To: balance design team
Subject: Kick-off, analytical microbalance

Pharmacy and materials laboratories weigh ever smaller samples, and our customers lose readings to air currents, static and poor tables. We need an analytical microbalance: a bench balance whose pan stands in a glass draft shield. We plan 3,000 a year.

**Weighing**
- Up to 20 g with the vessel, in steps of 0.002 mg up to 5 g.
- The vessel need not stand in the middle of the pan.
- Vessels measure up to 45 mm across the base and 120 mm high.
- The user recalibrates with one key and handles no weights.
- Some users hang the sample below the table, through a hole in it.

**Access and cleaning**
- The chamber opens at left, right and top, each by at least 100 mm. Each opens with one finger, under 5 N, and stays where it is left.
- Whatever lies under the sample comes out for wiping without tools.
- Dry air charges vessels and powder. This must not drag the reading.

**Place**
- Shut: at most 250 mm wide, 400 mm deep and 320 mm high. With everything open it must still fit a table 600 mm deep against a wall.
- At most 5 kg, since one person carries it between rooms.
- Tables slope by up to 10 mm per metre, in both directions at once. The user levels the balance by hand.
- Indoors, 15 to 30 °C.

**Abuse**
- A hand pressing on the pan with 30 N must do no harm.

**Connections**
- Our 12 V DC adapter with a 5.5 x 2.1 mm plug. The balance takes under 3 W, because its own warmth spoils readings.
- RS-232 on a 25-pin D-sub socket, screws 47.04 mm apart, for the printers in the field.

**Cost**
- Parts and assembly should stay under 800 euros. Processes and suppliers are open.

## Design

**1. Four parts in ten million**

A step of 0.002 mg in 5 g is 4 in 10⁷. A strain-gauged beam doesn't resolve that, so a coil holds the loaded pan at one height and its current is the reading.

A coil straight under the pan is simplest. With 27 N/A (decision 3) it needs 0.196 N / 27 = 7.3 mA at 20 g, and heats its 540 ohm with 28 mW. A 6:1 lever (arms 45 and 7.5 mm) cuts the change to 1.2 mA and the heat to under 0.8 mW. I take the lever. It balances with 3 to 4 g on the pan, so the coil works both ways.

**2. A cell without joints**

A lever built up from bolted flexures is easier to machine. But a slip of 3 nm along the 7.5 mm arm (7.5 mm x 4 x 10⁻⁷) already costs one step at 5 g. So receiver, guides, link, lever and post are one block of 7075-T6, 16 mm thick, with seven webs of 0.06 mm as hinges.

- Two parallel guides 42 mm apart keep the receiver upright. 20 g at the pan's rim loads them with 0.196 x 25 / 42 = 0.12 N.
- Two M3 screws lift and tilt the upper guide's fixed hinge, to trim out the effect of the load's place.
- The link is 3 mm wide and the fulcrum two strips of 3 mm. This softens the lever, so an error in its null position matters less.

**3. Magnet and null sensor**

A samarium-cobalt disc, 20 x 5 mm, sits in a steel pot; it drifts less with temperature than neodymium. The ring gap is 3 mm wide, and the coil former clears both walls by 0.4 mm. 1,100 turns x 0.3 T x π x 25.7 mm gives about 27 N/A; the field is an estimate. A thermistor in the pot corrects the rest.

Light crosses a 1 mm hole in the lever to a split photodiode. Emitter and diode sit in aluminium cheeks on the post, so they expand with the lever. A stop pin allows 0.25 mm either way.

**4. A hand on the pan**

30 N would go straight into the webs. So the stem hangs in the receiver on a spring preloaded to 4 N. Pressed harder, the pan sinks 2 mm onto a fixed collar, and the spring then gives 4.8 N. The link's webs see 4.8 / (0.06 x 3) = 27 MPa in tension, and bending as far as the lever's stop adds about 23; 7075-T6 yields near 500. The collar also keeps spills out of the stem's opening. The pan's hub clears it by 1.5 mm.

An eye in the stem's lower end, over a plugged hole in the base, takes a sample hung below.

**5. The weight inside**

A 19.8 g stainless ring surrounds the stem, near full load. A cam with 1 mm throw moves a fork 28 mm from its pivot, and the ring lies 58 mm out. The fork's 2 mm stroke becomes 4.1 mm there: 2 mm sets the ring down, the rest frees the fork. Parked, the ring lies under a leaf spring in a guard. A small bought gear motor turns the cam, and a light barrier finds its two ends.

**6. Three doors and a wall behind**

Hinged side doors as long as these (189 mm) would sweep the table to 187 + 2 x 189 = 565 mm and stir the air. Sliding doors stay within the balance's width and stir it less. Motors would add three drives to the cost, so the doors move by hand.

They run rearward in plastic guides; the side doors' 3 mm glass stands in 3.6 mm grooves. The side doors travel 134 mm, the top one 153 mm. Open, they hang out at the back and lift the top rails, so the rails' ends are bonded to the front pane. An extruded upright carries the rear.

On clean tracks a shut door may move at under 0.5 N, so a knock could shift it. Felt-faced rubber pads therefore drag on each door with about 1 N. A side door has one, 18 x 2.3 mm, in the outer lip of its lower track. Squeezed from 4 to 2.8 mm, at some 35 kPa, it presses with 1.4 N; friction of 0.35 on the pad and on the lip opposite makes that 1 N. At the door's top edge the same drag would tip an open door against its rail, and closing it would take 5.6 N. The top door has a pad at either edge, where the rail caps' ribs step outward.

The top door's underside lies 169 mm over the pan, which leaves 49 mm for tweezers above the tallest vessel. A loose stainless floor, earthed by a small spring, leads charge away.

**7. Base, housing and feet**

The base is die-cast aluminium: stiff under the cell, and it evens out heat. Zinc casts more easily, but floor and rim alone hold about 340 cm³, which would add some 1.3 kg and break the 5 kg limit. The housing is moulded ABS, which saves a second large casting and its coating.

The main board lies beside the cell's aluminium cover, not under it. Display and seven keys sit on a 23° console.

Two thumbwheels in front and a fixed rubber foot behind make three points. The worst table needs 2.2 mm along the 220 mm base and 0.9 mm across half the 185 mm track, 3.1 mm together. The feet go 3.5 mm out and 4.8 mm in.

**8. Making 3,000 a year**

- Base, cell cover: die cast, then drilled and tapped. Draft, cored bosses. The cell's pad is milled.
- Housing, frames, rail caps, handles, cam: injection moulded. Draft, and no undercuts along the pull.
- Cell block: milled on a jig plate, webs last. Slots of 4.6 mm that a cutter can enter.
- Upright: extruded, sawn, its screw ports tapped.
- Stem, seat, pan, pot, pole piece, former, weight: turned. The magnet gap's faces are each cut in one chucking with the recess that centres them.
- Floor, fork, bracket, leaf: laser cut, and bent where needed. Holes clear of the bends.
- Shield ring: drawn. Key overlay: hot-formed film.
- Bought: glass, magnet, display, sockets, gear motor, light barrier, optical parts, drag pads, level, screws.

**9. Order of assembly**

1. Fit feet to the base.
2. With the block still on its jig plate, fit pot, coil, stem and spring, then the cheeks; set stop and null. Add the sensor board.
3. Put the cell on its dowels and bolt it down.
4. Screw in the calibration drive, add fork and weight, then the main board with its sockets, and the harnesses.
5. Set the corner load, close the cell cover, add the earth spring.
6. Fit window, overlay, upright and display to the housing; screw it on.
7. Add lower frame, level, side drag pads, floor, ring, pan, fixed panes, top frame, and rail caps with their pads.
8. Slide the doors in from the rear, past a film that holds the pads back. Draw the film out and screw in the studs.
9. Adjust against mass standards.

**10. Check against the brief**

- 20 g: met by calculation, 1.2 mA change, which takes 0.65 V of the 12 V supply; the field is to be measured.
- 0.002 mg steps to 5 g: to be tested. The converter's non-linearity must be taken out against standards.
- Load off centre: adjustable; to be tested.
- Vessels: met, 50 mm pan and 169 mm height.
- One-key calibration: provided; the cycle is to be tested.
- Weighing below: met, 2 mm eye.
- Openings: met, 132 mm clear at the sides, 150 mm on top.
- Door force: to be tested. With friction of 0.35 I expect the guides alone to take 0.9 N when shut and about 2 N fully open, where the overhang presses on the tracks. The pads add 1 N, which makes 1.9 N shut and about 3 N fully open. A side door's handle sits 53 mm above the track, so the push tips the open door further and costs another 0.5 N, 3.5 N in all. Whether a shut door withstands a knock is to be tested. An open one stays where it is left: on the steepest table its weight of 2.6 N pulls with 0.03 N, against the pads' 1 N.
- Cleaning: met; pan, ring and floor lift out.
- Static: to be tested.
- Size shut: met, 222 x 346 x 291 mm, over the data socket and the top handle with the feet out.
- Doors open: met, 458 mm deep.
- Mass: met, 4.0 kg.
- Levelling: met, 3.1 of 3.5 mm.
- 30 N on the pan: met by calculation in the middle; a push on the rim is to be tested.
- Supply: 12 V jack provided on the main board; 2 W expected, to be measured.
- Data socket: provided on the main board, 25 pins, threads 47.04 mm apart. A 5 V RS-232 transceiver on the same board is to drive it; that circuit isn't in the model yet. Which pins send and receive must match the printers in the field; to be tested with them.
- 15 to 30 °C: to be tested.
- Cost: not costed; parts and assembly must be priced against the 800 euros before release. Hand-moved doors, the ABS housing and the bought gear motor serve it.

A trade-off I accept: the fixed panes are bonded, so a broken one is a workshop repair.

Still open: the earth spring's hole has no rim, so liquid under the floor can drip on the cell cover. The lower frame needs a rim there, and the floor a raised spot to clear it. The spring, its peg and its holes must then move some 10 mm rearward, or the spot would lift the shield ring. In a few balances tolerances may leave the parked weight slightly loose, though captive. They must be added up against the leaf's 0.7 mm of press, and the leaf set lower if that falls short. The gear motor's length must be confirmed with its supplier.

design.py (build123d, millimetres) builds the pieces and their assembly, and ends with product, the parts list, where each made piece names the folder of its shop programs. Its other words: bodies: what moves as one, the first standing still; joins: how the copies of a body hold; joints: a tree, each at 0 in the pose drawn; holds_by: the pair that keeps a setting, or hand, or load; lifted: off the floor for this move; stops: copies that meet at the end of a range; followers: pushed along until they touch; springs: their two ends; cables: drawn only; order: each copy with the way it comes from, and how far; show: about six seconds of the product at work; flexes: a piece that bends as the hinge; bends: pressed aside as the other moves; in_place: wound, tied or threaded where it sits; carries: the load of its use; yearly: how many are made in a year; spec: the ratings, loads, sizes and flows of such a product. Part 1 of 3:

FILE: design.py
"""Analytical microbalance, 21 g, with a glass draft shield and three sliding doors."""
from functools import cache
from math import asin, cos, degrees, radians, sin, sqrt, tan

from build123d import *


# Housing and base; heights count from the bench
WALL, DRAFT, HULL_DRAFT = 2.5, 1, 3.5
HULL_X, WAIST_Y, NOSE_X, NOSE_Y, NOSE_R, NOSE_CORNER_R = 106, -75, 111, -200.5, 480, 11
TAIL_X, TAIL_Y, FLANK_Y, TAIL_R = 78, 140, 92, 20  # rear end
BASE_Z, CHIN_Y, CHIN_Z, BASE_EDGE_R = 9, -140, 20, 5
BASE_FLOOR, BASE_WALL, CAST_DRAFT, LIP_IN, LIP_H = 3.5, 5, 2, 3.8, 2.5
FLOOR_Z = BASE_Z + BASE_FLOOR
SEAM_Z, SEAM_FRONT_Z, SEAM_STEP_Y = 32, 25.5, -113
DECK_Z, SHOULDER_Y, SHOULDER_R, SHOULDER_EDGE_R = 80, -10, 110, 3
WING_Y, WING_Z, WING_R, WING_EDGE_R = -41, 81.5, 130, 4.5
PLATEAU_Z, PLATEAU_IN = 83, 3  # locates the lower frame
TOWERS, TOWER_Z, TOWER_D = [(x, y) for x in (-86, 86) for y in (-62, 80)], 66, 14
FOOT_X, FOOT_Y, FOOT_D, FOOT_RIBS, FOOT_RIM_Z, FOOT_BOLT_Z, FOOT_ROOF_Z, FOOT_BOSS_Z, NOTCH_W = 92.5, -102, 35, 12, 2, 7, 16, 29, 27
FEET, REAR_FOOT_Y = [(-FOOT_X, FOOT_Y), (FOOT_X, FOOT_Y)], 118
FOOT_OUT, FOOT_IN = 3.5, 4.8  # travel of a foot, to its stop nut and to the roof over its wheel

SLOPE, CONSOLE_Y, CONSOLE_Z = 23, -104, 71.3
CONSOLE = Plane((0, CONSOLE_Y, CONSOLE_Z), (1, 0, 0), (0, -sin(radians(SLOPE)), cos(radians(SLOPE))))
NORMAL, BEHIND = tuple(CONSOLE.z_dir), tuple(-CONSOLE.z_dir)
OVERLAY_X, OVERLAY_LOW_X, OVERLAY_H, OVERLAY_BOW = 97.5, 101.5, 83, 7.5
FILM, RECESS = 0.254, 0.3  # 10 mil film; a dome trips its switch at about 5 N
WINDOW_W, WINDOW_H, WINDOW_V = 126, 32, -39
WINDOW_T, WINDOW_LAP, LEDGE_T = 1.5, 3, 1.5  # the window lies in a rebate, and the overlay seals its edge
KEYS = [(-85, -45.5), (-53, -76), (-26.5, -78), (0, -78.5), (26.5, -78), (53, -76), (85, -45.5)]
KEY_D, KEY_TOP_D, KEY_H, KEY_HOLE_D = 14, 10, 1.2, 11
LCD_W, LCD_H, LCD_T, LCD_PINS, LCD_PITCH, LCD_PAD_X, LCD_PAD_T = 134, 40, 2.8, 12, 2.54, 58, 2
LCD_LEADS = [((k - (LCD_PINS - 1) / 2) * LCD_PITCH, side * (LCD_H + 0.5) / 2) for side in (1, -1) for k in range(LCD_PINS)]
PCB, PIN_HOLE, SWITCH_H, KEY_GAP, BOSS_D, PILOT_D, PILOT_L = 1.6, 0.8, 9.5, 0.1, 6.3, 2.3, 5.5
DISPLAY_SINK = SWITCH_H + KEY_GAP + RECESS - KEY_H
LCD_SINK = DISPLAY_SINK - LCD_PAD_T - LCD_T
DISPLAY_PLANE = CONSOLE.offset(-DISPLAY_SINK - PCB)
DISPLAY_OUTLINE = [(-92, -85), (92, -85), (92, -14), (-92, -14)]
DISPLAY_SOCKET = (-79, -21)
DISPLAY_SCREWS = [(s * x, v) for s in (-1, 1) for x, v in ((76, -34), (76, -65), (20, -68))]  # in bosses of the console

# Main board and rear sockets
MAIN_Z = 17
MAIN_OUTLINE = [(-74, -50), (-28, -50), (-28, 109), (24, 109), (24, 133.5), (-64, 133.5), (-74, 120)]
EARTH_SCREW = (-67, 113)  # ties the base, and all metal on it, to the circuit's ground
MAIN_SCREWS = [(-69, -45), (-33, 45), EARTH_SCREW, (19, 114)]
DSUB_X, DSUB_Y, DSUB_W, DSUB_POSTS = -8, 129.4, 56, 47.04  # 25-pin D-sub socket, IEC 60807-3
JACK_X, JACK_W = -52, 11  # opening for a 5.5 x 2.1 barrel jack
SOCKET_Y, DSUB_SHELL = DSUB_Y + 10.1, 5.9  # face of both sockets, and how far the D-sub's shell stands out of it
DSUB_LOCKS = [(DSUB_X + s * DSUB_POSTS / 2, DSUB_Y) for s in (-1, 1)]
DSUB_PINS = [(DSUB_X + (k - (n - 1) / 2) * 2.77, DSUB_Y + y) for n, y in ((13, 1.42), (12, -1.42)) for k in range(n)]
JACK_PINS = [(JACK_X, SOCKET_Y - y) for y in (7.7, 13.7)]
DISPLAY_PLUG, MOTOR_PLUG, CAM_PLUG, SENSOR_PLUG, PLUG_H = (-52, -45), (-33, -44), (-33, -33), (-33, 28), 6

# Draft shield; insets count inward from the lower frame's outline
SHIELD_X, FRONT_Y, FRONT_R, REAR_Y, REAR_R = 97, -108.5, 480, 105, 550
GLASS, GLASS_IN, PLAY, INNER_LIP = 3, 3.5, 0.3, 2.2
GROOVE_OUT, GROOVE_IN = GLASS_IN - PLAY, GLASS_IN + GLASS + PLAY
TRAY_IN = GROOVE_IN + INNER_LIP
DOOR_X = SHIELD_X - GLASS_IN
PANE_X = DOOR_X - GLASS - 0.5
TRAY_Z, TRACK_Z, RIM_Z, REAR_RIM_Z, SHEET = 88.2, 90.5, 93, 97, 0.8
OPEN_TRACK, LEAD_IN, LEAD_L = (-76, 38), 1.5, 8
NOTCH_D, NOTCH_Y, DIP_D, DIP_Y = 20, -97, 26, -85  # finger notch of the floor plate, over a dip in the tray
EARTH_AT, EARTH_D, EARTH_WIRE, EARTH_COILS, EARTH_FREE, EARTH_HOLE = (0, 35), 5.5, 0.4, 10, 17.5, 7  # spring from the cell cover to the floor plate
GUSSET_X, GUSSET_Y, GUSSET_Z = 75.5, 42, 113
LEVEL_AT, LEVEL_D, LEVEL_H, LEVEL_RING_D = (76, 70), 18, 6, 27
FRAME_SCREWS, FRAME_SCREW_Z = [(x, y) for x in (-68, 68) for y in (-78, 40)], 85.3
RAIL_X, RAIL_Z, SHELF_Z, LIP_Z, TOP_Z, BAR_Y = 77, 258.5, 270, 274.5, 277, 110.5
TOP_DOOR_X, PANE_TOP_Z, HEAD_ROOM = 82, 269.6, 0.7
RIB_W, PEG_D, PEG_YS = 2.2, 2, (-80, 0, 80)
PEG_HOLE, PEG_SLOT = PEG_D + 0.2, 3.6  # the middle peg places a rail cap; slots at the outer two take up the mouldings' shrinkage
RIB_X = TOP_DOOR_X + PLAY + RIB_W / 2
DRAG_T, DRAG_L, DRAG_Y, DRAG_SIDE_H, DRAG_TOP_H = PLAY + RIB_W, 18, 67, 2.3, 3.3  # pads that drag on the doors, drawn pressed
HANDLE_L, HANDLE_W, HANDLE_H, STUD_D, STUD_H = 61, 8, 14, 11, 5
SLEEVE_D, GLASS_HOLE, INSERT_D, INSERT_L, HEAD_IN = 5, 5.5, 4, 4, 1.5  # with its stud unscrewed, a door slides out at the rear
SIDE_HANDLE_Y, SIDE_HANDLE_Z, TOP_HANDLE_Y = -49, 144, -63
UPRIGHT_W, UPRIGHT_Y, UPRIGHT_Z, KNOB_Y, KNOB_D, KNOB_H = 59, 105.6, 260.5, 124, 26, 6.5
UPRIGHT_DEPTH, UPRIGHT_WALL, PORT_D = 27.5, 2, 4.2
PORTS = [(0, KNOB_Y), (-24.5, UPRIGHT_Y + 5), (24.5, UPRIGHT_Y + 5)]
LID_Z = UPRIGHT_Z + WALL

# Pan and shield ring
PAN_Y, PAN_D, PAN_Z, PAN_T = -14, 50, 100.5, 1.5
HUB_D, HUB_Z, SOCKET_Z = 9, 89, 97
RING_D, RING_TOP_D, RING_BORE_D, RING_H, RING_SKIRT, RING_WELL, RING_T = 92, 70, 57, 11, 3, 5, 0.6
COLLAR_D, COLLAR_BORE, COLLAR_Z = 17, 12, 97  # spill collar and overload seat
RING_HOLE_D, OVERLOAD = COLLAR_D + 0.5, PAN_Z - PAN_T - COLLAR_Z

# Weighing cell; U runs rearward from the pan's axis
CELL_T, GAP, WEB, GUIDE_T = 16, 4.6, 0.06, 2
GUIDE_ZS, HINGE_US = (17, 59), (17.5, 88)
NOSE_U, LEG_U, STEP_U, WINDOW_U, POST_U, END_U = -8, 8, 9, 13, 93, 113
PAD_Z, NOSE_Z0, NOSE_Z1 = 14, 34, 57
LINK_U, LINK_Z, FULCRUM_U, POT_U, RATIO = 19, 29.5, 26.5, 53, 6
COIL_U = FULCRUM_U + RATIO * (FULCRUM_U - LINK_U)
# the lever balances the pan with 3 to 4 g on it; the coil pulls or pushes the rest
LEVER_T, SHELF_CELL_Z = 4, 28.5
GUIDE_TOP_Z, GUIDE_LOW_Z = GUIDE_ZS[1] + GUIDE_T / 2, GUIDE_ZS[0] - GUIDE_T / 2
LEVER_TOP_Z = GUIDE_TOP_Z - GUIDE_T - GAP
LEVER_Z, BEAM_Z = LEVER_TOP_Z - LEVER_T, LEVER_TOP_Z - LEVER_T / 2
FULCRUM_Z, ARM_Z = LEVER_Z - GAP / 2, GUIDE_LOW_Z + GUIDE_T + GAP
# the link and the lever's blade are narrowed and the fulcrum is pierced, so that 0.1 mm at the blade is worth 0.7 g
NARROW_T, BLADE_U, FULCRUM_HOLE = 3, COIL_U + 4.5, 10
POST_BOLT_US, DOWEL_D, DOWEL_L = (98, 108), 3, 8
DOWELS, DOWEL_PRESS_D, DOWEL_SLIP_D = list(zip((-5, 5), POST_BOLT_US)), 2.98, 3.03  # pressed in the base, a slip fit in the block
# corner load: the upper guide's fixed hinge is cut low; two screws draw down the tongues behind it, which lifts and tilts it
CORNER_U, CORNER_LOW, NECK_T, SPLIT_W = 109, 0.02, 3, 3
CORNER_SCREWS = [(s * (CELL_T + SPLIT_W) / 4, CORNER_U) for s in (-1, 1)]
# receiver, arm, post and lever are fixed to a plate by these holes while the block is milled and fitted out
JIG_SCREWS, JIG_PIN_U = [(7.5, 45), (39.5, 34), (107, 33)], 62
# a 4 N spring holds the stem's collar under the receiver; pressed or knocked, the pan sinks or tips onto the spill collar
STEM_BORE, LAND_D, SPRING_BORE, SPRING_Z = 5, 5.1, 9, 36
STEM_D, STEM_Z, EYE_D, EYE_Z, PLUG_D = 4.96, 20, 2, 23.5, 16
STEM_COLLAR_D, STEM_COLLAR_H = 11, 6
CLIP_Z = NOSE_Z0 - STEM_COLLAR_H
STEM_TOP_Z, STEM_TIP_D = SOCKET_Z + 0.9, 2
CLIP_GROOVE_D, CLIP_T, GROOVE_W = 3.2, 0.6, 0.65  # E-clip DIN 6799 3.2
SEAT_D, SEAT_HUB_D, SEAT_Z0, SEAT_Z, SEAT_T, SEAT_CONE_D, SEAT_CONE_H = 15, 7, 54, 62.5, 2, 10, 2
SPRING_D, SPRING_WIRE, SPRING_COILS, SPRING_FREE, SPRING_TOP_Z = 6.8, 0.6, 12, 27.5, SEAT_Z0 - CLIP_T
STEM_GROOVES = (CLIP_Z - CLIP_T, SEAT_Z0 - GROOVE_W)  # one clip carries the collar, the other the weight's seat

# Magnet system: 1100 turns in 0.3 T give 27 N/A, so 21 g takes 1.3 mA
YOKE_D, YOKE_BORE, YOKE_FLOOR, MAGNET_D, MAGNET_H, POLE_D, POLE_H = 34, 28, 6, 20, 5, 22, 4.5
# recesses centre magnet and pole piece; shoulder screws in one reamed hole centre yoke and former
NEST_D, NEST_H, SHOULDER_D, SHOULDER_L, REGISTER_H = MAGNET_D + 0.1, 0.5, 4, 5, 1.6
MAGNET_Z = YOKE_FLOOR - NEST_H
POLE_Z = MAGNET_Z + MAGNET_H - NEST_H
YOKE_H = POLE_Z + POLE_H
PROBE_D, PROBE_L, PROBE_X, PROBE_Z = 2, 5, -5, 3  # thermistor in the yoke's floor
FORMER_D, FORMER_CORE_D, FORMER_BORE, FORMER_BOSS_D, FORMER_Z = 27.2, 24.4, 22.8, 12, 37.8
FORMER_FLANGE, WINDING_H, FORMER_DEPTH, FORMER_BODY_H = 0.8, 4.6, 6.2, 7.2
FORMER_H = LEVER_Z - FORMER_Z

# Position sensor: light crosses a hole in the lever's blade, between two aluminium cheeks on the post
BEAM_U, BEAM_D, CAN_D, CAN_L, CAN_SEAT_D = 85.5, 1, 4.7, 5, 5  # TO-18 cans, 4.52 to 4.95 across, bonded in their seats
STOP_U, STOP_D, STOP_PRESS_D, STOP_L, STOP_PLAY = 80, 1.5, 1.49, 14, 0.25
# the cheeks slide under their screws: the right one sets the stop pin, the left one the null
HOLDER_T, HOLDER_NOSE_H, HOLDER_W, HOLDER_HOLE, HOLDER_U, HOLDER_ZS = 4, 8, 9, 3.6, 98.5, (38, 48)
SPACER_H, SENSOR_SCREWS = 3, [(31, 34), (48, 34)]
SENSOR_PLANE = Plane((-CELL_T / 2 - SPACER_H, PAN_Y, 0), (0, -1, 0), (-1, 0, 0))  # places on the board are (-u, z)
SENSOR_OUTLINE, SENSOR_HOLES = [(-56, 22), (-14, 22), (-14, 57), (-56, 57)], [(-u, z) for u, z in SENSOR_SCREWS]
SENSOR_SOCKET, COIL_PADS, CELL_PADS, EMITTER_PADS, PROBE_PADS, PAD_PITCH = (-24, 53.5), (-51, 42), (-49, 48), (-51, 53.5), (-51, 26), 3.6

# Calibration unit and cell cover
WEIGHT_D, WEIGHT_BORE, WEIGHT_H, WEIGHT_BOSS_D, WEIGHT_BOSS_H, WEIGHT_LIFT = 30, 10.2, 3.6, 20, 1.2, 2
FORK_Z, FORK_T, FORK_X, EAR_X, EAR_W, EAR_Z = SEAT_Z + WEIGHT_LIFT, 1, 11.5, 14.5, 12, 54
TINE_IN, TINE_OUT, TINE_TIP = 9.5, 14, 10
PIVOT_Y, PIVOT_Z, PIVOT_D, PIVOT_HOLE, PIVOT_L = -72, 58, 3, 3.2, 40
PIVOT_GROOVE_D, PIVOT_GROOVE_AT = 2.3, 17.5  # E-clip DIN 6799 2.3
CAM_Y, CAM_D, CAM_THROW, CAM_X, CAM_W, SHUTTER_R, SHUTTER_T = -44, 14, 1, 3.5, 9.5, 13, 1.5
BARRIER_L, BARRIER_W, BARRIER_H, BARRIER_SLOT, BARRIER_TAB = 12, 6.3, 10, 3, 9
CAM_Z, SHUTTER_X = FORK_Z - FORK_T - CAM_D / 2 - CAM_THROW, CAM_X + SHUTTER_T / 2
BRACKET_Z, BRACKET_T, CHEEK_X, CHEEK_Z, BRACKET_YS, SHORT_CHEEK = 34.5, 2, 15, 63, (-78, -32), 16
BRACKET_SCREWS = [(-6.5, -36.5), (0, -71)]  # one at each end, so that the fork points at the stem
MOTOR_SHAFT_D, MOTOR_SHAFT_L, MOTOR_FLAT, MOTOR_SCREW_PITCH = 3, 10, 2.5, 9  # N20 gear motor
GEARBOX_L, MOTOR_L = 12.5, 27.5  # with the long gearbox of the 1000:1 ratio
RETAINER_T, RETAINER_D, RETAINER_BORE, RETAINER_W, RETAINER_U, RETAINER_PRESS = 0.4, 28, 18.6, 14, 30, 0.7
RETAINER_Z = FORK_Z + WEIGHT_H + (WEIGHT_BOSS_D - RETAINER_BORE) / 2 - RETAINER_PRESS  # its eye presses on the weight's cone
RETAINER_SCREWS = [(-7, RETAINER_U), (7, RETAINER_U)]
COVER_AT, COVER_W, COVER_L, COVER_Z0, COVER_Z1, COVER_EAR = (14, 11), 78, 190, 18, 74.5, 3.5
GUARD_BORE, GUARD_Z = WEIGHT_D + 1.5, FORK_Z + 0.8  # a knock shifts the parked weight 1 mm; its seat catches 2
COVER_SCREWS, CABLE_YS = [(12, -91), (34, 113)], (-44, 32)

UP, DOWN, LEFT, RIGHT = (0, 0, 1), (0, 0, -1), (-1, 0, 0), (1, 0, 0)
ON = (Align.CENTER, Align.CENTER, Align.MIN)
UNDER = (Align.CENTER, Align.CENTER, Align.MAX)


def sag(radius, x):
    return radius - sqrt(radius**2 - x**2)


def taper(plan, z0, z1, draft=0):
    """A prism over plan from z0 to z1 that narrows on its way by the draft."""
    with BuildPart() as prism:
        extrude(plan.faces(), abs(z1 - z0), dir=UP, taper=draft)
    return Pos(0, 0, z0) * (prism.part if z1 > z0 else prism.part.mirror(Plane.XY))


def across(points, corner=None, radius=0):
    """A side outline (y, z) drawn across the whole width, with one corner rounded."""
    with BuildPart() as prism:
        with BuildSketch(Plane.YZ) as side:
            Polygon(*points, align=None)
            if radius:
                fillet(side.vertices().sort_by_distance((*points[corner], 0))[0], radius)
        extrude(amount=200, both=True)
    return prism.part


def turned(points):
    """A half section (r, z) revolved about Z."""
    with BuildPart() as piece:
        with BuildSketch(Plane.XZ):
            Polygon(*points, align=None)
        revolve()
    return piece.part


def disc(d, at=(0, 0)):
    with BuildSketch() as plan:
        with Locations(at):
            Circle(d / 2)
    return plan.sketch


def rounded(w, h, r, at=(0, 0)):
    with BuildSketch() as plan:
        with Locations(at):
            RectangleRounded(w, h, r)
    return plan.sketch


def slab(x0, x1, y0, y1, z0, z1):
    return Solid.make_box(abs(x1 - x0), y1 - y0, z1 - z0, Plane((min(x0, x1), y0, z0)))


def bore(at, along, d, depth, point=False):
    """The room of a hole, which may end in a drill's point."""
    tip = d / 2 * tan(radians(31)) * point
    return Plane(at, z_dir=along) * turned([(0, 0), (d / 2, 0), (d / 2, depth), (0, depth + tip)])


@cache
def hull_plan(inset=0):
    front = NOSE_Y + sag(NOSE_R, NOSE_X)
    with BuildSketch() as plan:
        with BuildLine():
            TangentArc((NOSE_X, front), (HULL_X, WAIST_Y), tangent=(0, 1))
            Polyline((HULL_X, WAIST_Y), (HULL_X, FLANK_Y), (TAIL_X, TAIL_Y))
            mirror(about=Plane.YZ)
            Line((-TAIL_X, TAIL_Y), (TAIL_X, TAIL_Y))
            ThreePointArc((-NOSE_X, front), (0, NOSE_Y), (NOSE_X, front))
        make_face()
        nose, waist, *tail = plan.vertices().group_by(Axis.Y)
        for corners, radius in ((nose, NOSE_CORNER_R), (waist, 200), (tail[0] + tail[1], TAIL_R)):
            fillet([plan.vertices().sort_by_distance(v)[0] for v in corners], radius)
        if inset:
            offset(amount=-inset, kind=Kind.INTERSECTION)
    return plan.sketch


@cache
def shield_plan(inset=0, rear_y=REAR_Y, rear_r=REAR_R, half=None):
    x = half or SHIELD_X - inset
    front, rear = FRONT_Y + inset + sag(FRONT_R - inset, x), rear_y - inset - sag(rear_r - inset, x)
    with BuildSketch() as plan:
        with BuildLine():
            ThreePointArc((-x, front), (0, FRONT_Y + inset), (x, front))
            Line((x, front), (x, rear))
            ThreePointArc((x, rear), (0, rear_y - inset), (-x, rear))
            Line((-x, rear), (-x, front))
        make_face()
    return plan.sketch


def below_seam(lift=0):
    low, high = SEAM_FRONT_Z + lift, SEAM_Z + lift
    return across([(-300, -60), (300, -60), (300, high), (SEAM_STEP_Y + 2, high), (SEAM_STEP_Y - 2, low), (-300, low)])


def below_shoulder(inset=0):
    turn = radians(50)
    knee, top = SHOULDER_Y - SHOULDER_R * tan(turn / 2), DECK_Z - inset
    knee += inset * tan(turn / 2)
    return across([(knee - top / tan(turn), 0), (300, 0), (300, top), (knee, top)], 3, SHOULDER_R - inset)


def below_console(inset=0):
    top, rise = WING_Z - inset, tan(radians(SLOPE))
    knee = CONSOLE_Y + (WING_Z - CONSOLE_Z) / rise + inset * tan(radians(SLOPE / 2))
    return across([(knee - top / rise, 0), (WING_Y + 4, 0), (WING_Y - inset, top), (knee, top)], 3, WING_R - inset)


@cache
def housing_form(inset=0):
    """The housing as a solid, or the room in it: rear body, console with its wings, and plateau."""
    with BuildPart() as console:
        add(taper(hull_plan(inset + 0.2), SEAM_FRONT_Z - 2, 100, HULL_DRAFT))
        add(below_console(inset), mode=Mode.INTERSECT)
        slope = console.faces().filter_by(CONSOLE)[-1]
        fillet(slope.edges().sort_by(Axis.Y)[0], WING_EDGE_R - inset)
        for s in (-1, 1):
            split(bisect_by=Plane((s * (SHIELD_X + 1 - inset), WING_Y, WING_Z), z_dir=(s, 0.13, 0.33)), keep=Keep.BOTTOM)
    with BuildPart() as form:
        add(taper(hull_plan(inset + 0.2), SEAM_FRONT_Z - 2, 100, HULL_DRAFT))
        add(below_shoulder(inset), mode=Mode.INTERSECT)
        split(bisect_by=Plane.XZ.offset(-WAIST_Y - 10), keep=Keep.BOTTOM)
        deck = form.faces().sort_by(Axis.Z)[-1]
        fillet(deck.edges().sort_by(Axis.Y)[-1], SHOULDER_EDGE_R - inset)
        add(console.part)
        add(taper(shield_plan(PLATEAU_IN + inset - 0.4), 60, PLATEAU_Z - inset, DRAFT))
    return form.part

def overlay_plan(grow=0):
    x, low_x, low = OVERLAY_X + grow, OVERLAY_LOW_X + grow, -OVERLAY_H - grow
    with BuildSketch() as plan:
        with BuildLine():
            RadiusArc((low_x, low), (x, grow), -NOSE_R * 2)
            mirror(about=Plane.YZ)
            ThreePointArc((-low_x, low), (0, low - OVERLAY_BOW), (low_x, low))
            ThreePointArc((x, grow), (0, grow - OVERLAY_BOW), (-x, grow))
        make_face()
        fillet(plan.vertices().group_by(Axis.Y)[0], 6 + grow)
        fillet(plan.vertices().group_by(Axis.Y)[-1], 3 + grow)
    return plan.sketch


def window_plan(grow=0):
    return rounded(WINDOW_W + 2 * grow, WINDOW_H + 2 * grow, 1, (0, WINDOW_V))


DISPLAY_HOLES = [(tuple(CONSOLE.from_local_coords((*at, -DISPLAY_SINK))), NORMAL, PILOT_D, PILOT_L, "pointed") for at in DISPLAY_SCREWS]

@cache
def housing_moulding():
    with BuildPart() as housing:
        add(housing_form())
        add(housing_form(WALL), mode=Mode.SUBTRACT)
        add(below_seam(), mode=Mode.SUBTRACT)
        # overlay recess, window rebate, its ledge and the key holes run along the mould's pull
        rebate = CONSOLE.offset(-RECESS - WINDOW_T)
        extrude((rebate.offset(-LEDGE_T) * window_plan(WINDOW_LAP + WALL)).faces(), LEDGE_T, dir=UP)
        extrude((CONSOLE.offset(-RECESS) * overlay_plan(0.4)).faces(), 1, dir=UP, mode=Mode.SUBTRACT)
        extrude((rebate * (Pos(0, -0.3) * window_plan(WINDOW_LAP + 0.5))).faces(), 3, dir=UP, mode=Mode.SUBTRACT)
        with BuildSketch(rebate.offset(-LEDGE_T), mode=Mode.PRIVATE) as openings:
            with Locations((0, -0.6)):
                add(window_plan(0.3))
            with Locations([(x, v - 1) for x, v in KEYS]):
                Circle(KEY_HOLE_D / 2)
        extrude(openings.sketch.faces(), 5, dir=UP, mode=Mode.SUBTRACT)
        # oval bosses hold the display board at its distance from the keys; they run along the pull, and are drilled square to the board
        layer = CONSOLE * slab(-NOSE_X, NOSE_X, -OVERLAY_H, 0, -DISPLAY_SINK, -WALL + 0.5)
        for (x, y, z), *_ in DISPLAY_HOLES:
            with BuildSketch(mode=Mode.PRIVATE) as oval:
                SlotCenterPoint((x, y - PILOT_L * sin(radians(SLOPE)) / 2), (x, y), BOSS_D)
            add(taper(oval.sketch, z + DISPLAY_SINK, z - WALL, DRAFT) & layer)
        # screw bosses and holes
        for at in TOWERS:
            add(taper(disc(7.4, at), PLATEAU_Z - 1, TOWER_Z, 0.7))
            add(taper(disc(2.9, at), TOWER_Z, PLATEAU_Z - 2, 0.6), mode=Mode.SUBTRACT)
        for at in FRAME_SCREWS:
            add(taper(disc(BOSS_D, at), PLATEAU_Z - 1, PLATEAU_Z - 9, DRAFT))
        with Locations([(*at, PLATEAU_Z) for at in FRAME_SCREWS]):
            Hole(PILOT_D / 2, 10)
        with Locations((*EARTH_AT, PLATEAU_Z)):
            Hole(EARTH_HOLE / 2, 3)
        # sleeve that passes an overload on to the cell cover
        add(taper(disc(COLLAR_D - 1, (0, PAN_Y)), PLATEAU_Z - 1, COVER_Z1 + 0.3, DRAFT))
        add(taper(disc(COLLAR_BORE + 0.2, (0, PAN_Y)), COVER_Z1, PLATEAU_Z - WALL, DRAFT), mode=Mode.SUBTRACT)
        with Locations((0, PAN_Y, PLATEAU_Z)):
            Hole(COLLAR_BORE / 2, 5)
        with Locations([(*at, DECK_Z) for at in PORTS]):
            Hole(5.5 / 2, 4)
    return housing.part


def make_housing():
    with BuildPart() as housing:
        add(housing_moulding())
        add(hole_rooms(DISPLAY_HOLES), mode=Mode.SUBTRACT)
    return housing.part


def above_chin(lift=0):
    rise = (CHIN_Z - BASE_Z) / (CHIN_Y - NOSE_Y)
    return across([(-250, BASE_Z + lift + (CHIN_Y + 250) * rise), (CHIN_Y, BASE_Z + lift), (200, BASE_Z + lift), (200, 90), (-250, 90)], 1, 200)


def cover_plan(inset=0):
    return rounded(COVER_W - 2 * inset, COVER_L - 2 * inset, 8 - inset, COVER_AT)


@cache
def base_room():
    with BuildPart() as room:
        add(taper(hull_plan(BASE_WALL), SEAM_Z + LIP_H, 0, CAST_DRAFT))
        add(above_chin(BASE_FLOOR), mode=Mode.INTERSECT)
        fillet(room.faces().filter_by(GeomType.PLANE).sort_by(Axis.Z)[0].edges().filter_by_position(Axis.Y, 0, 200), 2)
        for at in FEET:
            add(taper(disc(FOOT_D + 11, at), BASE_Z, FOOT_ROOF_Z + BASE_FLOOR, 3), mode=Mode.SUBTRACT)
    return room.part


def base_cores():
    """What the lower die cores out: the towers, and the lead of each foot's thread"""
    towers = [taper(disc(TOWER_D - 1.5, at), BASE_Z, TOWER_Z - BASE_FLOOR, CAST_DRAFT) for at in TOWERS]
    return towers + [taper(disc(4.7, at), FOOT_ROOF_Z, FOOT_BOSS_Z, 3) for at in FEET]


def socket_openings():
    return [taper(rounded(w + 1, 14, 1, (x, TAIL_Y)), SEAM_Z + LIP_H, MAIN_Z + 0.5, CAST_DRAFT) for x, w in ((DSUB_X, DSUB_W), (JACK_X, JACK_W))]


@cache
def base_casting(pad_stock=0):
    with BuildPart() as base:
        add(taper(hull_plan(), SEAM_Z, 0, CAST_DRAFT))
        add(above_chin(), mode=Mode.INTERSECT)
        fillet(base.faces().filter_by(GeomType.PLANE).sort_by(Axis.Z)[0].edges().filter_by_position(Axis.Y, 0, 200), BASE_EDGE_R)
        add(below_seam(), mode=Mode.INTERSECT)
        add(taper(hull_plan(LIP_IN), SEAM_FRONT_Z - 1, SEAM_Z + LIP_H) & below_seam(LIP_H))
        add(base_room(), mode=Mode.SUBTRACT)
        for x, y in FEET:
            add(taper(disc(12, (x, y)), FOOT_ROOF_Z, FOOT_BOSS_Z, CAST_DRAFT))
            add(taper(disc(FOOT_D + 4.5, (x, y)), BASE_Z - 1, FOOT_ROOF_Z, 3), mode=Mode.SUBTRACT)
            add(taper(rounded(30, NOTCH_W, 1, (x * (1 + 15 / FOOT_X), y)), BASE_Z - 1, FOOT_ROOF_Z, 3), mode=Mode.SUBTRACT)
        # hollow towers for the housing, seat for the cover, posts and socket openings
        for at in TOWERS:
            add(taper(disc(TOWER_D + 4, at), BASE_Z + 1, TOWER_Z, CAST_DRAFT))
        add(base_cores(), mode=Mode.SUBTRACT)
        add(taper(cover_plan(-0.8), FLOOR_Z, COVER_Z0, 4) - taper(cover_plan(2.8), COVER_Z0, FLOOR_Z, 4))
        for places, d, top in ((COVER_SCREWS, 9, COVER_Z0), (MAIN_SCREWS, 7, MAIN_Z), (BRACKET_SCREWS, 7.5, BRACKET_Z)):
            for at in places:
                add(taper(disc(d, at), FLOOR_Z, top, 1.5 if top > COVER_Z0 else 3))
        add(taper(rounded(CELL_T + 4, END_U - POST_U + 1, 2, (0, PAN_Y + (POST_U + END_U) / 2)), FLOOR_Z, PAD_Z + pad_stock, 5))
        add(socket_openings(), mode=Mode.SUBTRACT)
    return base.part


# Holes of the base: place, direction, diameter, depth, and their kind (a thread, reamed, or with a flat or pointed floor)
BASE_HOLES = [
    *[((*at, FOOT_BOSS_Z), DOWN, 6, FOOT_BOSS_Z - FOOT_ROOF_Z, "through") for at in FEET],
    *[((*at, COVER_Z0), DOWN, 4, COVER_Z0 - BASE_Z, "through") for at in COVER_SCREWS],
    *[((*at, MAIN_Z), DOWN, 3, MAIN_Z - BASE_Z, "through") for at in MAIN_SCREWS],
    *[((*at, BRACKET_Z), DOWN, 3, 5.5, "blind") for at in BRACKET_SCREWS],
    *[((*at, TOWER_Z), DOWN, 4, BASE_FLOOR, None) for at in TOWERS],
    *[((0, PAN_Y + u, PAD_Z), DOWN, 4.5, PAD_Z - BASE_Z, None) for u in POST_BOLT_US],
    ((0, PAN_Y, FLOOR_Z), DOWN, PLUG_D, BASE_FLOOR, None),
]
DOWEL_HOLES = [((x, PAN_Y + u, PAD_Z), DOWN, DOWEL_PRESS_D, PAD_Z - BASE_Z, "reamed") for x, u in DOWELS]
TAP_DRILL = {3: 2.5, 4: 3.3, 5: 4.2, 6: 5}
RUN_OUT, REAM_STOCK = 1.5, 0.2


def drill_size(d, kind):
    return round(d - REAM_STOCK, 1) if kind == "reamed" else d if kind in (None, "flat", "pointed") else TAP_DRILL[d]


def hole_rooms(holes):
    """The rooms of a list of holes; under a blind thread or a reamer the drill goes on by the run-out."""
    rooms = [bore(at, along, d, depth, kind == "pointed") for at, along, d, depth, kind in holes]
    return rooms + [bore(at, along, drill_size(d, kind), depth + RUN_OUT, True) for at, along, d, depth, kind in holes if kind in ("blind", "reamed")]


@cache
def make_base():
    with BuildPart() as base:
        add(base_casting())
        add(hole_rooms(BASE_HOLES + DOWEL_HOLES), mode=Mode.SUBTRACT)
    return base.part


def make_foot_wheel():
    r = FOOT_D / 2
    with BuildPart() as wheel:
        with BuildSketch(Plane.XZ) as half:
            Polygon((0, 0), (8.2, 0), (8.5, 7), (r - 2.4, 3.9), (r - 2.3, FOOT_RIM_Z), (r, FOOT_RIM_Z), (r - 0.2, 6), (8, 10), (0, 10), align=None)
            fillet(half.vertices().sort_by_distance((r, 6, 0))[0], 2)
        revolve()
        with BuildSketch(Plane.XZ, mode=Mode.PRIVATE) as side:
            Polygon((7, 9), (r - 0.6, 4.5), (r - 0.8, 7.2), (8, FOOT_ROOF_Z - FOOT_IN), (7, FOOT_ROOF_Z - FOOT_IN), align=None)
        rib = extrude(side.sketch.faces(), 1, both=True, mode=Mode.PRIVATE)
        with PolarLocations(0, FOOT_RIBS):
            add(rib)
        add(Pos(0, 0, FOOT_BOLT_Z) * Rot(180, 0, 0) * make_foot_bolt(), mode=Mode.SUBTRACT)
    return wheel.part


def key_dome():
    with BuildPart() as dome:
        with BuildSketch(Plane.XZ):
            with BuildLine():
                Polyline((KEY_D / 2, 0), (0, 0), (0, KEY_H), (KEY_TOP_D / 2, KEY_H))
                TangentArc((KEY_TOP_D / 2, KEY_H), (KEY_D / 2, 0), tangent=(1, 0))
            make_face()
        revolve()
    return dome.part


def make_key_overlay():
    with BuildPart() as overlay:
        with BuildSketch():
            add(overlay_plan())
            add(window_plan(), mode=Mode.SUBTRACT)
        extrude(amount=FILM)
        with Locations([(*at, FILM) for at in KEYS]):
            add(key_dome())
        with Locations(KEYS):
            add(key_dome(), mode=Mode.SUBTRACT)
    return overlay.part


def make_window():
    return taper(window_plan(WINDOW_LAP), 0, WINDOW_T)


def saddle():
    """What the lower frame's skirt sits on."""
    return below_shoulder() + below_console()


def level_plan(grow=0):
    """The platform round the level, which runs on into the corner."""
    r = LEVEL_RING_D / 2 + grow
    return rounded(60, 60, r, (LEVEL_AT[0] + 30 - r, LEVEL_AT[1] + 30 - r))


def level_pocket():
    """Cores the platform out from below"""
    with BuildSketch() as plan:
        add(level_plan(-WALL - 1))
        add(shield_plan(TRAY_IN + 1), mode=Mode.INTERSECT)
        add(disc(LEVEL_D + 8.4, LEVEL_AT), mode=Mode.SUBTRACT)
        offset(amount=1)
    return taper(plan.sketch, TRAY_Z - WALL, RIM_Z - WALL, 3)


@cache
def make_lower_frame():
    door = SHIELD_X - GROOVE_IN
    with BuildPart() as gussets:
        add(taper(shield_plan(GROOVE_IN), RIM_Z, GUSSET_Z, 0.6))
        add(taper(shield_plan(TRAY_IN - 0.2), GUSSET_Z, RIM_Z, 0.6), mode=Mode.SUBTRACT)
        with BuildSketch(Plane.YZ):
            with BuildLine():
                RadiusArc((GUSSET_Y, RIM_Z), (REAR_Y - 16, GUSSET_Z), 120)
                Polyline((REAR_Y - 16, GUSSET_Z), (REAR_Y, GUSSET_Z), (REAR_Y, RIM_Z), (GUSSET_Y, RIM_Z))
            make_face()
        extrude(amount=SHIELD_X, both=True, mode=Mode.INTERSECT)
        add(taper(rounded(2 * GUSSET_X + 1, 60, 1, (0, REAR_Y)), GUSSET_Z, RIM_Z, 2), mode=Mode.SUBTRACT)
    with BuildPart() as frame:
        add(taper(shield_plan(-0.45), 65, TRACK_Z, DRAFT))
        add(taper(shield_plan(WALL - 0.4), 65, TRACK_Z - WALL, DRAFT), mode=Mode.SUBTRACT)
        add(saddle(), mode=Mode.SUBTRACT)
        add(taper(shield_plan(GROOVE_IN), TRAY_Z - WALL, RIM_Z))
        add(taper(shield_plan(TRAY_IN), RIM_Z, TRAY_Z, DRAFT), mode=Mode.SUBTRACT)
        # outer lip: open beside the doors, with a lead-in at each end, and where they run out at the rear
        (y0, y1), mouth = OPEN_TRACK, SHIELD_X - GROOVE_OUT + LEAD_IN
        with BuildSketch(Plane.XY.offset(TRACK_Z)):
            add(shield_plan())
            add(shield_plan(GROOVE_OUT), mode=Mode.SUBTRACT)
            with Locations((0, (y0 + y1) / 2)):
                Rectangle(3 * SHIELD_X, y1 - y0, mode=Mode.SUBTRACT)
            side = [(mouth - 2 * LEAD_IN, y0 - 2 * LEAD_L), (mouth, y0), (mouth, y1), (mouth - 2 * LEAD_IN, y1 + 2 * LEAD_L)]
            Polygon(*side, *[(-x, y) for x, y in reversed(side)], align=None, mode=Mode.SUBTRACT)
            with Locations([(s * (DOOR_X - GLASS / 2), REAR_Y - 5) for s in (-1, 1)]):
                Rectangle(GLASS + 2 * PLAY, 30, mode=Mode.SUBTRACT)
            # pockets for the side doors' drag pads
            with Locations([(s * (DOOR_X + DRAG_T / 2), DRAG_Y) for s in (-1, 1)]):
                Rectangle(DRAG_T, DRAG_L + 0.4, mode=Mode.SUBTRACT)
        extrude(amount=RIM_Z - TRACK_Z)
        rear = taper(shield_plan(half=door), RIM_Z, REAR_RIM_Z, DRAFT) - taper(shield_plan(GROOVE_OUT - 0.1, half=SHIELD_X), REAR_RIM_Z, RIM_Z, DRAFT)
        add(rear & slab(-SHIELD_X, SHIELD_X, 0, TAIL_Y, RIM_Z, REAR_RIM_Z))
        add(taper(rounded(UPRIGHT_W + 0.5, 20, 1, (0, REAR_Y)), REAR_RIM_Z, RIM_Z, 3), mode=Mode.SUBTRACT)
        add(gussets.part)
        # dip for a finger and hole for the earth spring
        add(taper(disc(DIP_D + 2 * WALL, (0, DIP_Y)), TRAY_Z - WALL, TRAY_Z - 2 * WALL, 3))
        add(taper(disc(DIP_D, (0, DIP_Y)), TRAY_Z, TRAY_Z - WALL, 3), mode=Mode.SUBTRACT)
        with Locations((*EARTH_AT, TRAY_Z)):
            Hole(EARTH_HOLE / 2, 3)
        # cup for the level
        add(taper(level_plan(), TRAY_Z, RIM_Z, 3) & taper(shield_plan(GROOVE_IN), TRAY_Z, RIM_Z))
        add(level_pocket(), mode=Mode.SUBTRACT)
        add(taper(disc(LEVEL_D + 6, LEVEL_AT), TRAY_Z - WALL, PLATEAU_Z, 3))
        add(taper(disc(LEVEL_D + 1.5, LEVEL_AT), RIM_Z, PLATEAU_Z + 2, 3), mode=Mode.SUBTRACT)
        # spill collar, which stands on the housing, and screw wells
        add(taper(disc(COLLAR_D, (0, PAN_Y)), TRAY_Z, COLLAR_Z, 0.6))
        add(taper(disc(COLLAR_D, (0, PAN_Y)), TRAY_Z - WALL, PLATEAU_Z, DRAFT))
        add(taper(disc(COLLAR_BORE + 0.5, (0, PAN_Y)), PLATEAU_Z, COLLAR_Z, DRAFT), mode=Mode.SUBTRACT)
        with Locations([(*at, PLATEAU_Z) for at in FRAME_SCREWS]):
            Cylinder(5.5, TRAY_Z - WALL - PLATEAU_Z, align=ON)
        with Locations([(*at, TRAY_Z) for at in FRAME_SCREWS]):
            CounterBoreHole(1.6, 3.5, TRAY_Z - FRAME_SCREW_Z, 6)
    return frame.part


def floor_plan():
    with BuildSketch() as plan:
        add(shield_plan(TRAY_IN + 0.4))
        add(level_plan(0.4), mode=Mode.SUBTRACT)
        add(disc(NOTCH_D, (0, NOTCH_Y)), mode=Mode.SUBTRACT)
        fillet([v for v in plan.vertices() if abs(v.X) > SHIELD_X - TRAY_IN - 1 or not NOTCH_Y - 1 < v.Y < LEVEL_AT[1] + 5], 2)
        add(disc(RING_HOLE_D, (0, PAN_Y)), mode=Mode.SUBTRACT)
    return plan.sketch


def make_floor_plate():
    return taper(floor_plan(), 0, SHEET)


def make_earth_spring():
    return tube(EARTH_D, EARTH_D - 2 * EARTH_WIRE, TRAY_Z - COVER_Z1)


def ring_line(under=0, hole=RING_HOLE_D):
    """The shield ring's upper face in section, or its lower face one sheet under it."""
    well = RING_H - RING_WELL
    corners = [(hole / 2, well), (RING_BORE_D / 2 - 2, well), (RING_BORE_D / 2, RING_H), (RING_TOP_D / 2, RING_H), (RING_D / 2, RING_SKIRT), (RING_D / 2, 0)]
    with BuildLine(Plane.XZ) as line:
        FilletPolyline(*corners, radius=3 * RING_T)
    return line.wire().offset_2d(under, side=Side.LEFT, closed=False) if under else line.wire()


def make_shield_ring():
    top, under = ring_line(), ring_line(RING_T)
    ends = [sorted((line @ 0, line @ 1), key=lambda p: p.X) for line in (top, under)]
    with BuildPart() as ring:
        revolve(Face(Wire([*top.edges(), *under.edges(), *[Edge.make_line(a, b) for a, b in zip(*ends)]])), Axis.Z)
    return ring.part


def make_pan():
    r, top = PAN_D / 2, PAN_Z - HUB_Z
    with BuildPart() as pan:
        add(turned([(0, 0), (HUB_D / 2 - 0.5, 0), (HUB_D / 2, 0.5), (HUB_D / 2, top - PAN_T), (r - 0.3, top - PAN_T), (r, top - PAN_T + 0.3), (r, top - 0.4), (r - 0.4, top), (0, top)]))
        add(bore((0, 0, 0), UP, STEM_BORE, SOCKET_Z - HUB_Z, True), mode=Mode.SUBTRACT)
    return pan.part


def upright_plan(grow=0):
    x = UPRIGHT_W / 2
    with BuildSketch() as plan:
        with BuildLine():
            Polyline((-x, UPRIGHT_Y + 10), (-x, UPRIGHT_Y), (x, UPRIGHT_Y), (x, UPRIGHT_Y + 10))
            ThreePointArc((x, UPRIGHT_Y + 10), (0, UPRIGHT_Y + UPRIGHT_DEPTH), (-x, UPRIGHT_Y + 10))
        make_face()
        fillet(plan.vertices().group_by(Axis.Y)[-1], 6)
        fillet(plan.vertices().group_by(Axis.Y)[0], 1)
        if grow:
            offset(amount=grow)
    return plan.sketch


def upright_section():
    with BuildSketch() as voids:
        add(upright_plan(-UPRIGHT_WALL))
        with Locations(PORTS):
            Circle(PORT_D / 2 + 2.5, mode=Mode.SUBTRACT)
        with Locations(PORTS[1:]):
            with Locations((0, -UPRIGHT_WALL)):
                Rectangle(PORT_D + 5, 2 * UPRIGHT_WALL, mode=Mode.SUBTRACT)
        Rectangle(UPRIGHT_WALL, 2 * TAIL_Y, mode=Mode.SUBTRACT)
    with BuildSketch() as section:
        add(upright_plan())
        add(voids.faces().sort_by(SortBy.AREA)[-2:], mode=Mode.SUBTRACT)
        with Locations(PORTS):
            Circle(PORT_D / 2, mode=Mode.SUBTRACT)
    return section.sketch


UPRIGHT_L, PORT_TAP = UPRIGHT_Z - DECK_Z, 12
UPRIGHT_HOLES = [*[((*at, 0), UP, 5, PORT_TAP, "port") for at in PORTS], ((*PORTS[0], UPRIGHT_L), DOWN, 5, PORT_TAP, "port")]


def make_upright():
    with BuildPart() as upright:
        extrude(upright_section().faces(), UPRIGHT_L, dir=UP)
        add(hole_rooms(UPRIGHT_HOLES), mode=Mode.SUBTRACT)
    return upright.part

def top_frame_plan(inset=0):
    """A U whose ends lie against the front pane."""
    x, inner, front = SHIELD_X - GROOVE_IN, RAIL_X + 0.3, GLASS_IN + GLASS
    end = REAR_Y - sag(REAR_R, x)
    bow = BAR_Y - end
    with BuildSketch() as plan:
        add(shield_plan(front + inset, BAR_Y + front, (x**2 + bow**2) / (2 * bow) + front, x - inset))
        with BuildSketch(mode=Mode.SUBTRACT):
            add(shield_plan(GROOVE_IN + WALL - inset, half=inner + inset))
            Rectangle(2 * (inner + inset), -2 * FRONT_Y, align=(Align.CENTER, Align.MAX))
    return plan.sketch


def top_frame_room():
    # channel underneath, slots for the rear pane's corners and socket for the upright
    with BuildPart() as room:
        add(taper(shield_plan(GROOVE_OUT - 0.1, half=SHIELD_X), RAIL_Z, SHELF_Z - WALL, 0.6))
        add(taper(shield_plan(GROOVE_IN - 0.1, half=SHIELD_X + 1), SHELF_Z - WALL, RAIL_Z, 0.6), mode=Mode.SUBTRACT)
        add([slab(s * RIB_X, s * (PANE_X + 2), 0, TAIL_Y, RAIL_Z, SHELF_Z) for s in (-1, 1)], mode=Mode.INTERSECT)
        add(taper(top_frame_plan(WALL), RAIL_Z, SHELF_Z - WALL, 0.6))
        add(taper(upright_plan(0.4), RAIL_Z, UPRIGHT_Z))
    return room.part

def make_top_frame():
    with BuildPart() as frame:
        add(taper(top_frame_plan(), RAIL_Z, SHELF_Z, 0.6))
        add(taper(upright_plan(WALL), RAIL_Z, LID_Z, DRAFT))
        add(top_frame_room(), mode=Mode.SUBTRACT)
        with Locations((0, KNOB_Y, LID_Z)):
            Hole(5.5 / 2, 3)
        with BuildSketch(Plane.XY.offset(SHELF_Z)):
            with Locations([(s * RIB_X, PEG_YS[1]) for s in (-1, 1)]):
                Circle(PEG_HOLE / 2)
            with Locations([(s * RIB_X, y) for s in (-1, 1) for y in PEG_YS[::2]]):
                SlotOverall(PEG_SLOT, PEG_HOLE, rotation=90)
        extrude(amount=-WALL, mode=Mode.SUBTRACT)
    return frame.part


def rail_cap_room():
    return taper(shield_plan(GROOVE_OUT - 0.15, TAIL_Y), RAIL_Z, LIP_Z, 0.6)


@cache
def make_right_rail_cap():
    with BuildPart() as cap:
        add(taper(shield_plan(0.4, REAR_Y + 1), RAIL_Z, TOP_Z, 3))
        split(bisect_by=Plane((RAIL_X, 0, TOP_Z), z_dir=(1, 0, -tan(radians(DRAFT)))))
        chamfer(cap.faces().sort_by(Axis.Z)[-1].edges(), 0.5)
        add(rail_cap_room(), mode=Mode.SUBTRACT)
        # bead and rib that guide the top door, pad on the front pane and pegs
        front, rear = FRONT_Y + sag(FRONT_R, RIB_X) + 2, REAR_Y - sag(REAR_R, RIB_X) - 1.5
        add(taper(rounded(1.5, rear - front, 0.5, (RAIL_X + 1, (front + rear) / 2)), LIP_Z, SHELF_Z + GLASS + 0.5, 3))
        # the rib steps outward behind the top door's drag pad
        reach, gap = DRAG_L / 2, DRAG_L / 2 + 1.5
        for x, y0, y1 in ((RIB_X, front, DRAG_Y - gap), (RIB_X + RIB_W, DRAG_Y - reach, DRAG_Y + reach), (RIB_X, DRAG_Y + gap, rear)):
            add(taper(rounded(RIB_W, y1 - y0, 0.5, (x, (y0 + y1) / 2)), LIP_Z, SHELF_Z, DRAFT))
        add(slab(RIB_X - 0.9, RIB_X + 0.9, front + 0.5, front + 4.2, PANE_TOP_Z, SHELF_Z))
        with Locations([(RIB_X, y, SHELF_Z) for y in PEG_YS]):
            Cylinder(PEG_D / 2, WALL, align=UNDER)
    return cap.part


def make_left_rail_cap():
    return make_right_rail_cap().mirror(Plane.YZ)


KNOB_BOLT, STUD_BOLT = Pos(0, 0, HEAD_IN), Pos(0, 0, -GLASS - HEAD_IN) * Rot(180, 0, 0)


def make_knob():
    r = KNOB_D / 2
    with BuildPart() as knob:
        add(turned([(0, 0), (6.8, 0), (7, KNOB_H - WALL), (r - 2.2, KNOB_H - WALL), (r - 2, 0), (r, 0), (r - 0.2, KNOB_H), (0, KNOB_H)]))
        fillet(knob.edges().group_by(Axis.Z)[-1].filter_by(GeomType.CIRCLE), 1.5)
        add(KNOB_BOLT * make_knob_bolt(), mode=Mode.SUBTRACT)
    return knob.part


def handle_cores():
    # two hollows and the insert's hole, from the glass side
    hollows = [taper(rounded(23, HANDLE_W - 4, 1.5, (x, 0)), 0, HANDLE_H - 4.3, 4) for x in (-15.5, 15.5)]
    return [*hollows, taper(disc(INSERT_D), 0, HANDLE_H - 3, 0.6)]


def make_handle():
    x = HANDLE_L / 2
    with BuildPart() as handle:
        with BuildSketch(Plane.XZ) as side:
            with BuildLine():
                Polyline((-x + 2.5, HANDLE_H - 2.5), (-x, 0), (x, 0), (x - 2.5, HANDLE_H - 2.5))
                ThreePointArc((x - 2.5, HANDLE_H - 2.5), (0, HANDLE_H), (-x + 2.5, HANDLE_H - 2.5))
            make_face()
            fillet(side.vertices().group_by(Axis.Y)[-1], 2)
        extrude(amount=HANDLE_W, both=True)
        add(taper(rounded(HANDLE_L + 10, HANDLE_W, 2), 0, HANDLE_H + 1, 4), mode=Mode.INTERSECT)
        fillet([e for e in handle.edges() if e.center().Z > 1 and abs(e.center().Y) > 1], 1.5)
        add(handle_cores(), mode=Mode.SUBTRACT)
    return handle.part


def make_handle_stud():
    """A button moulded over a bolt's head; its sleeve keeps the bolt off the glass."""
    r, sleeve, top = STUD_D / 2, SLEEVE_D / 2, -GLASS - STUD_H
    with BuildPart() as stud:
        add(turned([(0, top), (r - 0.2, top), (r, -GLASS), (sleeve, -GLASS), (sleeve - 0.05, -0.5), (0, -0.5)]))
        fillet(stud.edges().group_by(Axis.Z)[0].filter_by(GeomType.CIRCLE), 1)
        add(STUD_BOLT * make_stud_bolt(), mode=Mode.SUBTRACT)
    return stud.part


def pane(y0, y1, top):
    with BuildPart() as glass:
        add(taper(shield_plan(GLASS_IN, half=PANE_X), TRACK_Z, top))
        add(taper(shield_plan(GLASS_IN + GLASS, half=SHIELD_X), TRACK_Z, top), mode=Mode.SUBTRACT)
        add(slab(-SHIELD_X, SHIELD_X, y0, y1, 0, TOP_Z), mode=Mode.INTERSECT)
    return glass.part


def make_front_pane():
    return pane(FRONT_Y, 0, PANE_TOP_Z)


def make_rear_pane():
    return pane(0, REAR_Y, SHELF_Z - WALL - 1)


DOOR_FRONT_Y, DOOR_REAR_Y = FRONT_Y + GROOVE_OUT + sag(FRONT_R - GROOVE_OUT, DOOR_X), 93


def make_side_door():
    with BuildPart() as door:
        add(slab(-GLASS / 2, GLASS / 2, DOOR_FRONT_Y, DOOR_REAR_Y, TRACK_Z, LIP_Z - HEAD_ROOM))
        add(bore((-GLASS, SIDE_HANDLE_Y, SIDE_HANDLE_Z), (1, 0, 0), GLASS_HOLE, 2 * GLASS), mode=Mode.SUBTRACT)
    return door.part


def make_top_door():
    with BuildPart() as door:
        add(taper(shield_plan(GROOVE_OUT + 0.02, REAR_Y + 2, half=TOP_DOOR_X), 0, GLASS))
        with Locations((0, TOP_HANDLE_Y, GLASS)):
            Hole(GLASS_HOLE / 2)
    return door.part


# The seven webs: place, and the way across each
WEBS = [
    *[((u, z - CORNER_LOW * ((u, z) == (HINGE_US[1], GUIDE_ZS[1]))), (0, 1)) for u in HINGE_US for z in GUIDE_ZS],
    *[(at, (1, 0)) for at in ((LINK_U, LINK_Z), (LINK_U, FULCRUM_Z), (FULCRUM_U, FULCRUM_Z))],
]


@cache
def cell_outline(web=WEB):
    """Receiver, two guides, link, lever and fixed post with its tongues, parted by slots that leave seven webs."""
    r = GAP / 2
    e, left, right = r + web / 2, WINDOW_U + r, POST_U - r
    low, high, mid = ARM_Z - r, LEVER_TOP_Z + r, 2 * LINK_U - left
    slots = [
        ((left, high), (right, high)), ((left, low), (right, low)), ((left, LINK_Z), (left, high)), ((mid, low), (mid, FULCRUM_Z)),
        ((left, LINK_Z), (LINK_U - e, LINK_Z)), ((LINK_U + e, LINK_Z), (mid, LINK_Z)), ((left, FULCRUM_Z), (LINK_U - e, FULCRUM_Z)),
        ((LINK_U + e, FULCRUM_Z), (FULCRUM_U - e, FULCRUM_Z)), ((FULCRUM_U + e, FULCRUM_Z), (right, FULCRUM_Z)), ((right, FULCRUM_Z), (right, high)),
        ((POST_U + NECK_T + r, high), (END_U, high)),
    ]
    hollows = [(LEG_U, NOSE_Z0), (STEP_U, NOSE_Z1)]
    with BuildSketch() as outline:
        Polygon((NOSE_U, NOSE_Z0), hollows[0], (LEG_U, GUIDE_LOW_Z), (right, GUIDE_LOW_Z), (POST_U + 2, PAD_Z), (END_U, PAD_Z), (END_U, GUIDE_TOP_Z), (STEP_U, GUIDE_TOP_Z), hollows[1], (NOSE_U, NOSE_Z1), align=None)
        fillet([v for v in outline.vertices() if (round(v.X, 3), round(v.Y, 3)) in hollows], r)
        for a, b in slots:
            SlotCenterPoint((Vector(a) + Vector(b)) / 2, b, GAP, mode=Mode.SUBTRACT)
        with Locations((POT_U, SHELF_CELL_Z)):
            RectangleRounded(POST_U - POT_U, LEVER_Z - SHELF_CELL_Z, r, align=(Align.MIN, Align.MIN), mode=Mode.SUBTRACT)
        with Locations([(u, z + s * e) for (u, z), (_, upright) in WEBS if upright for s in (-1, 1)]):
            Circle(r, mode=Mode.SUBTRACT)
    return outline.sketch
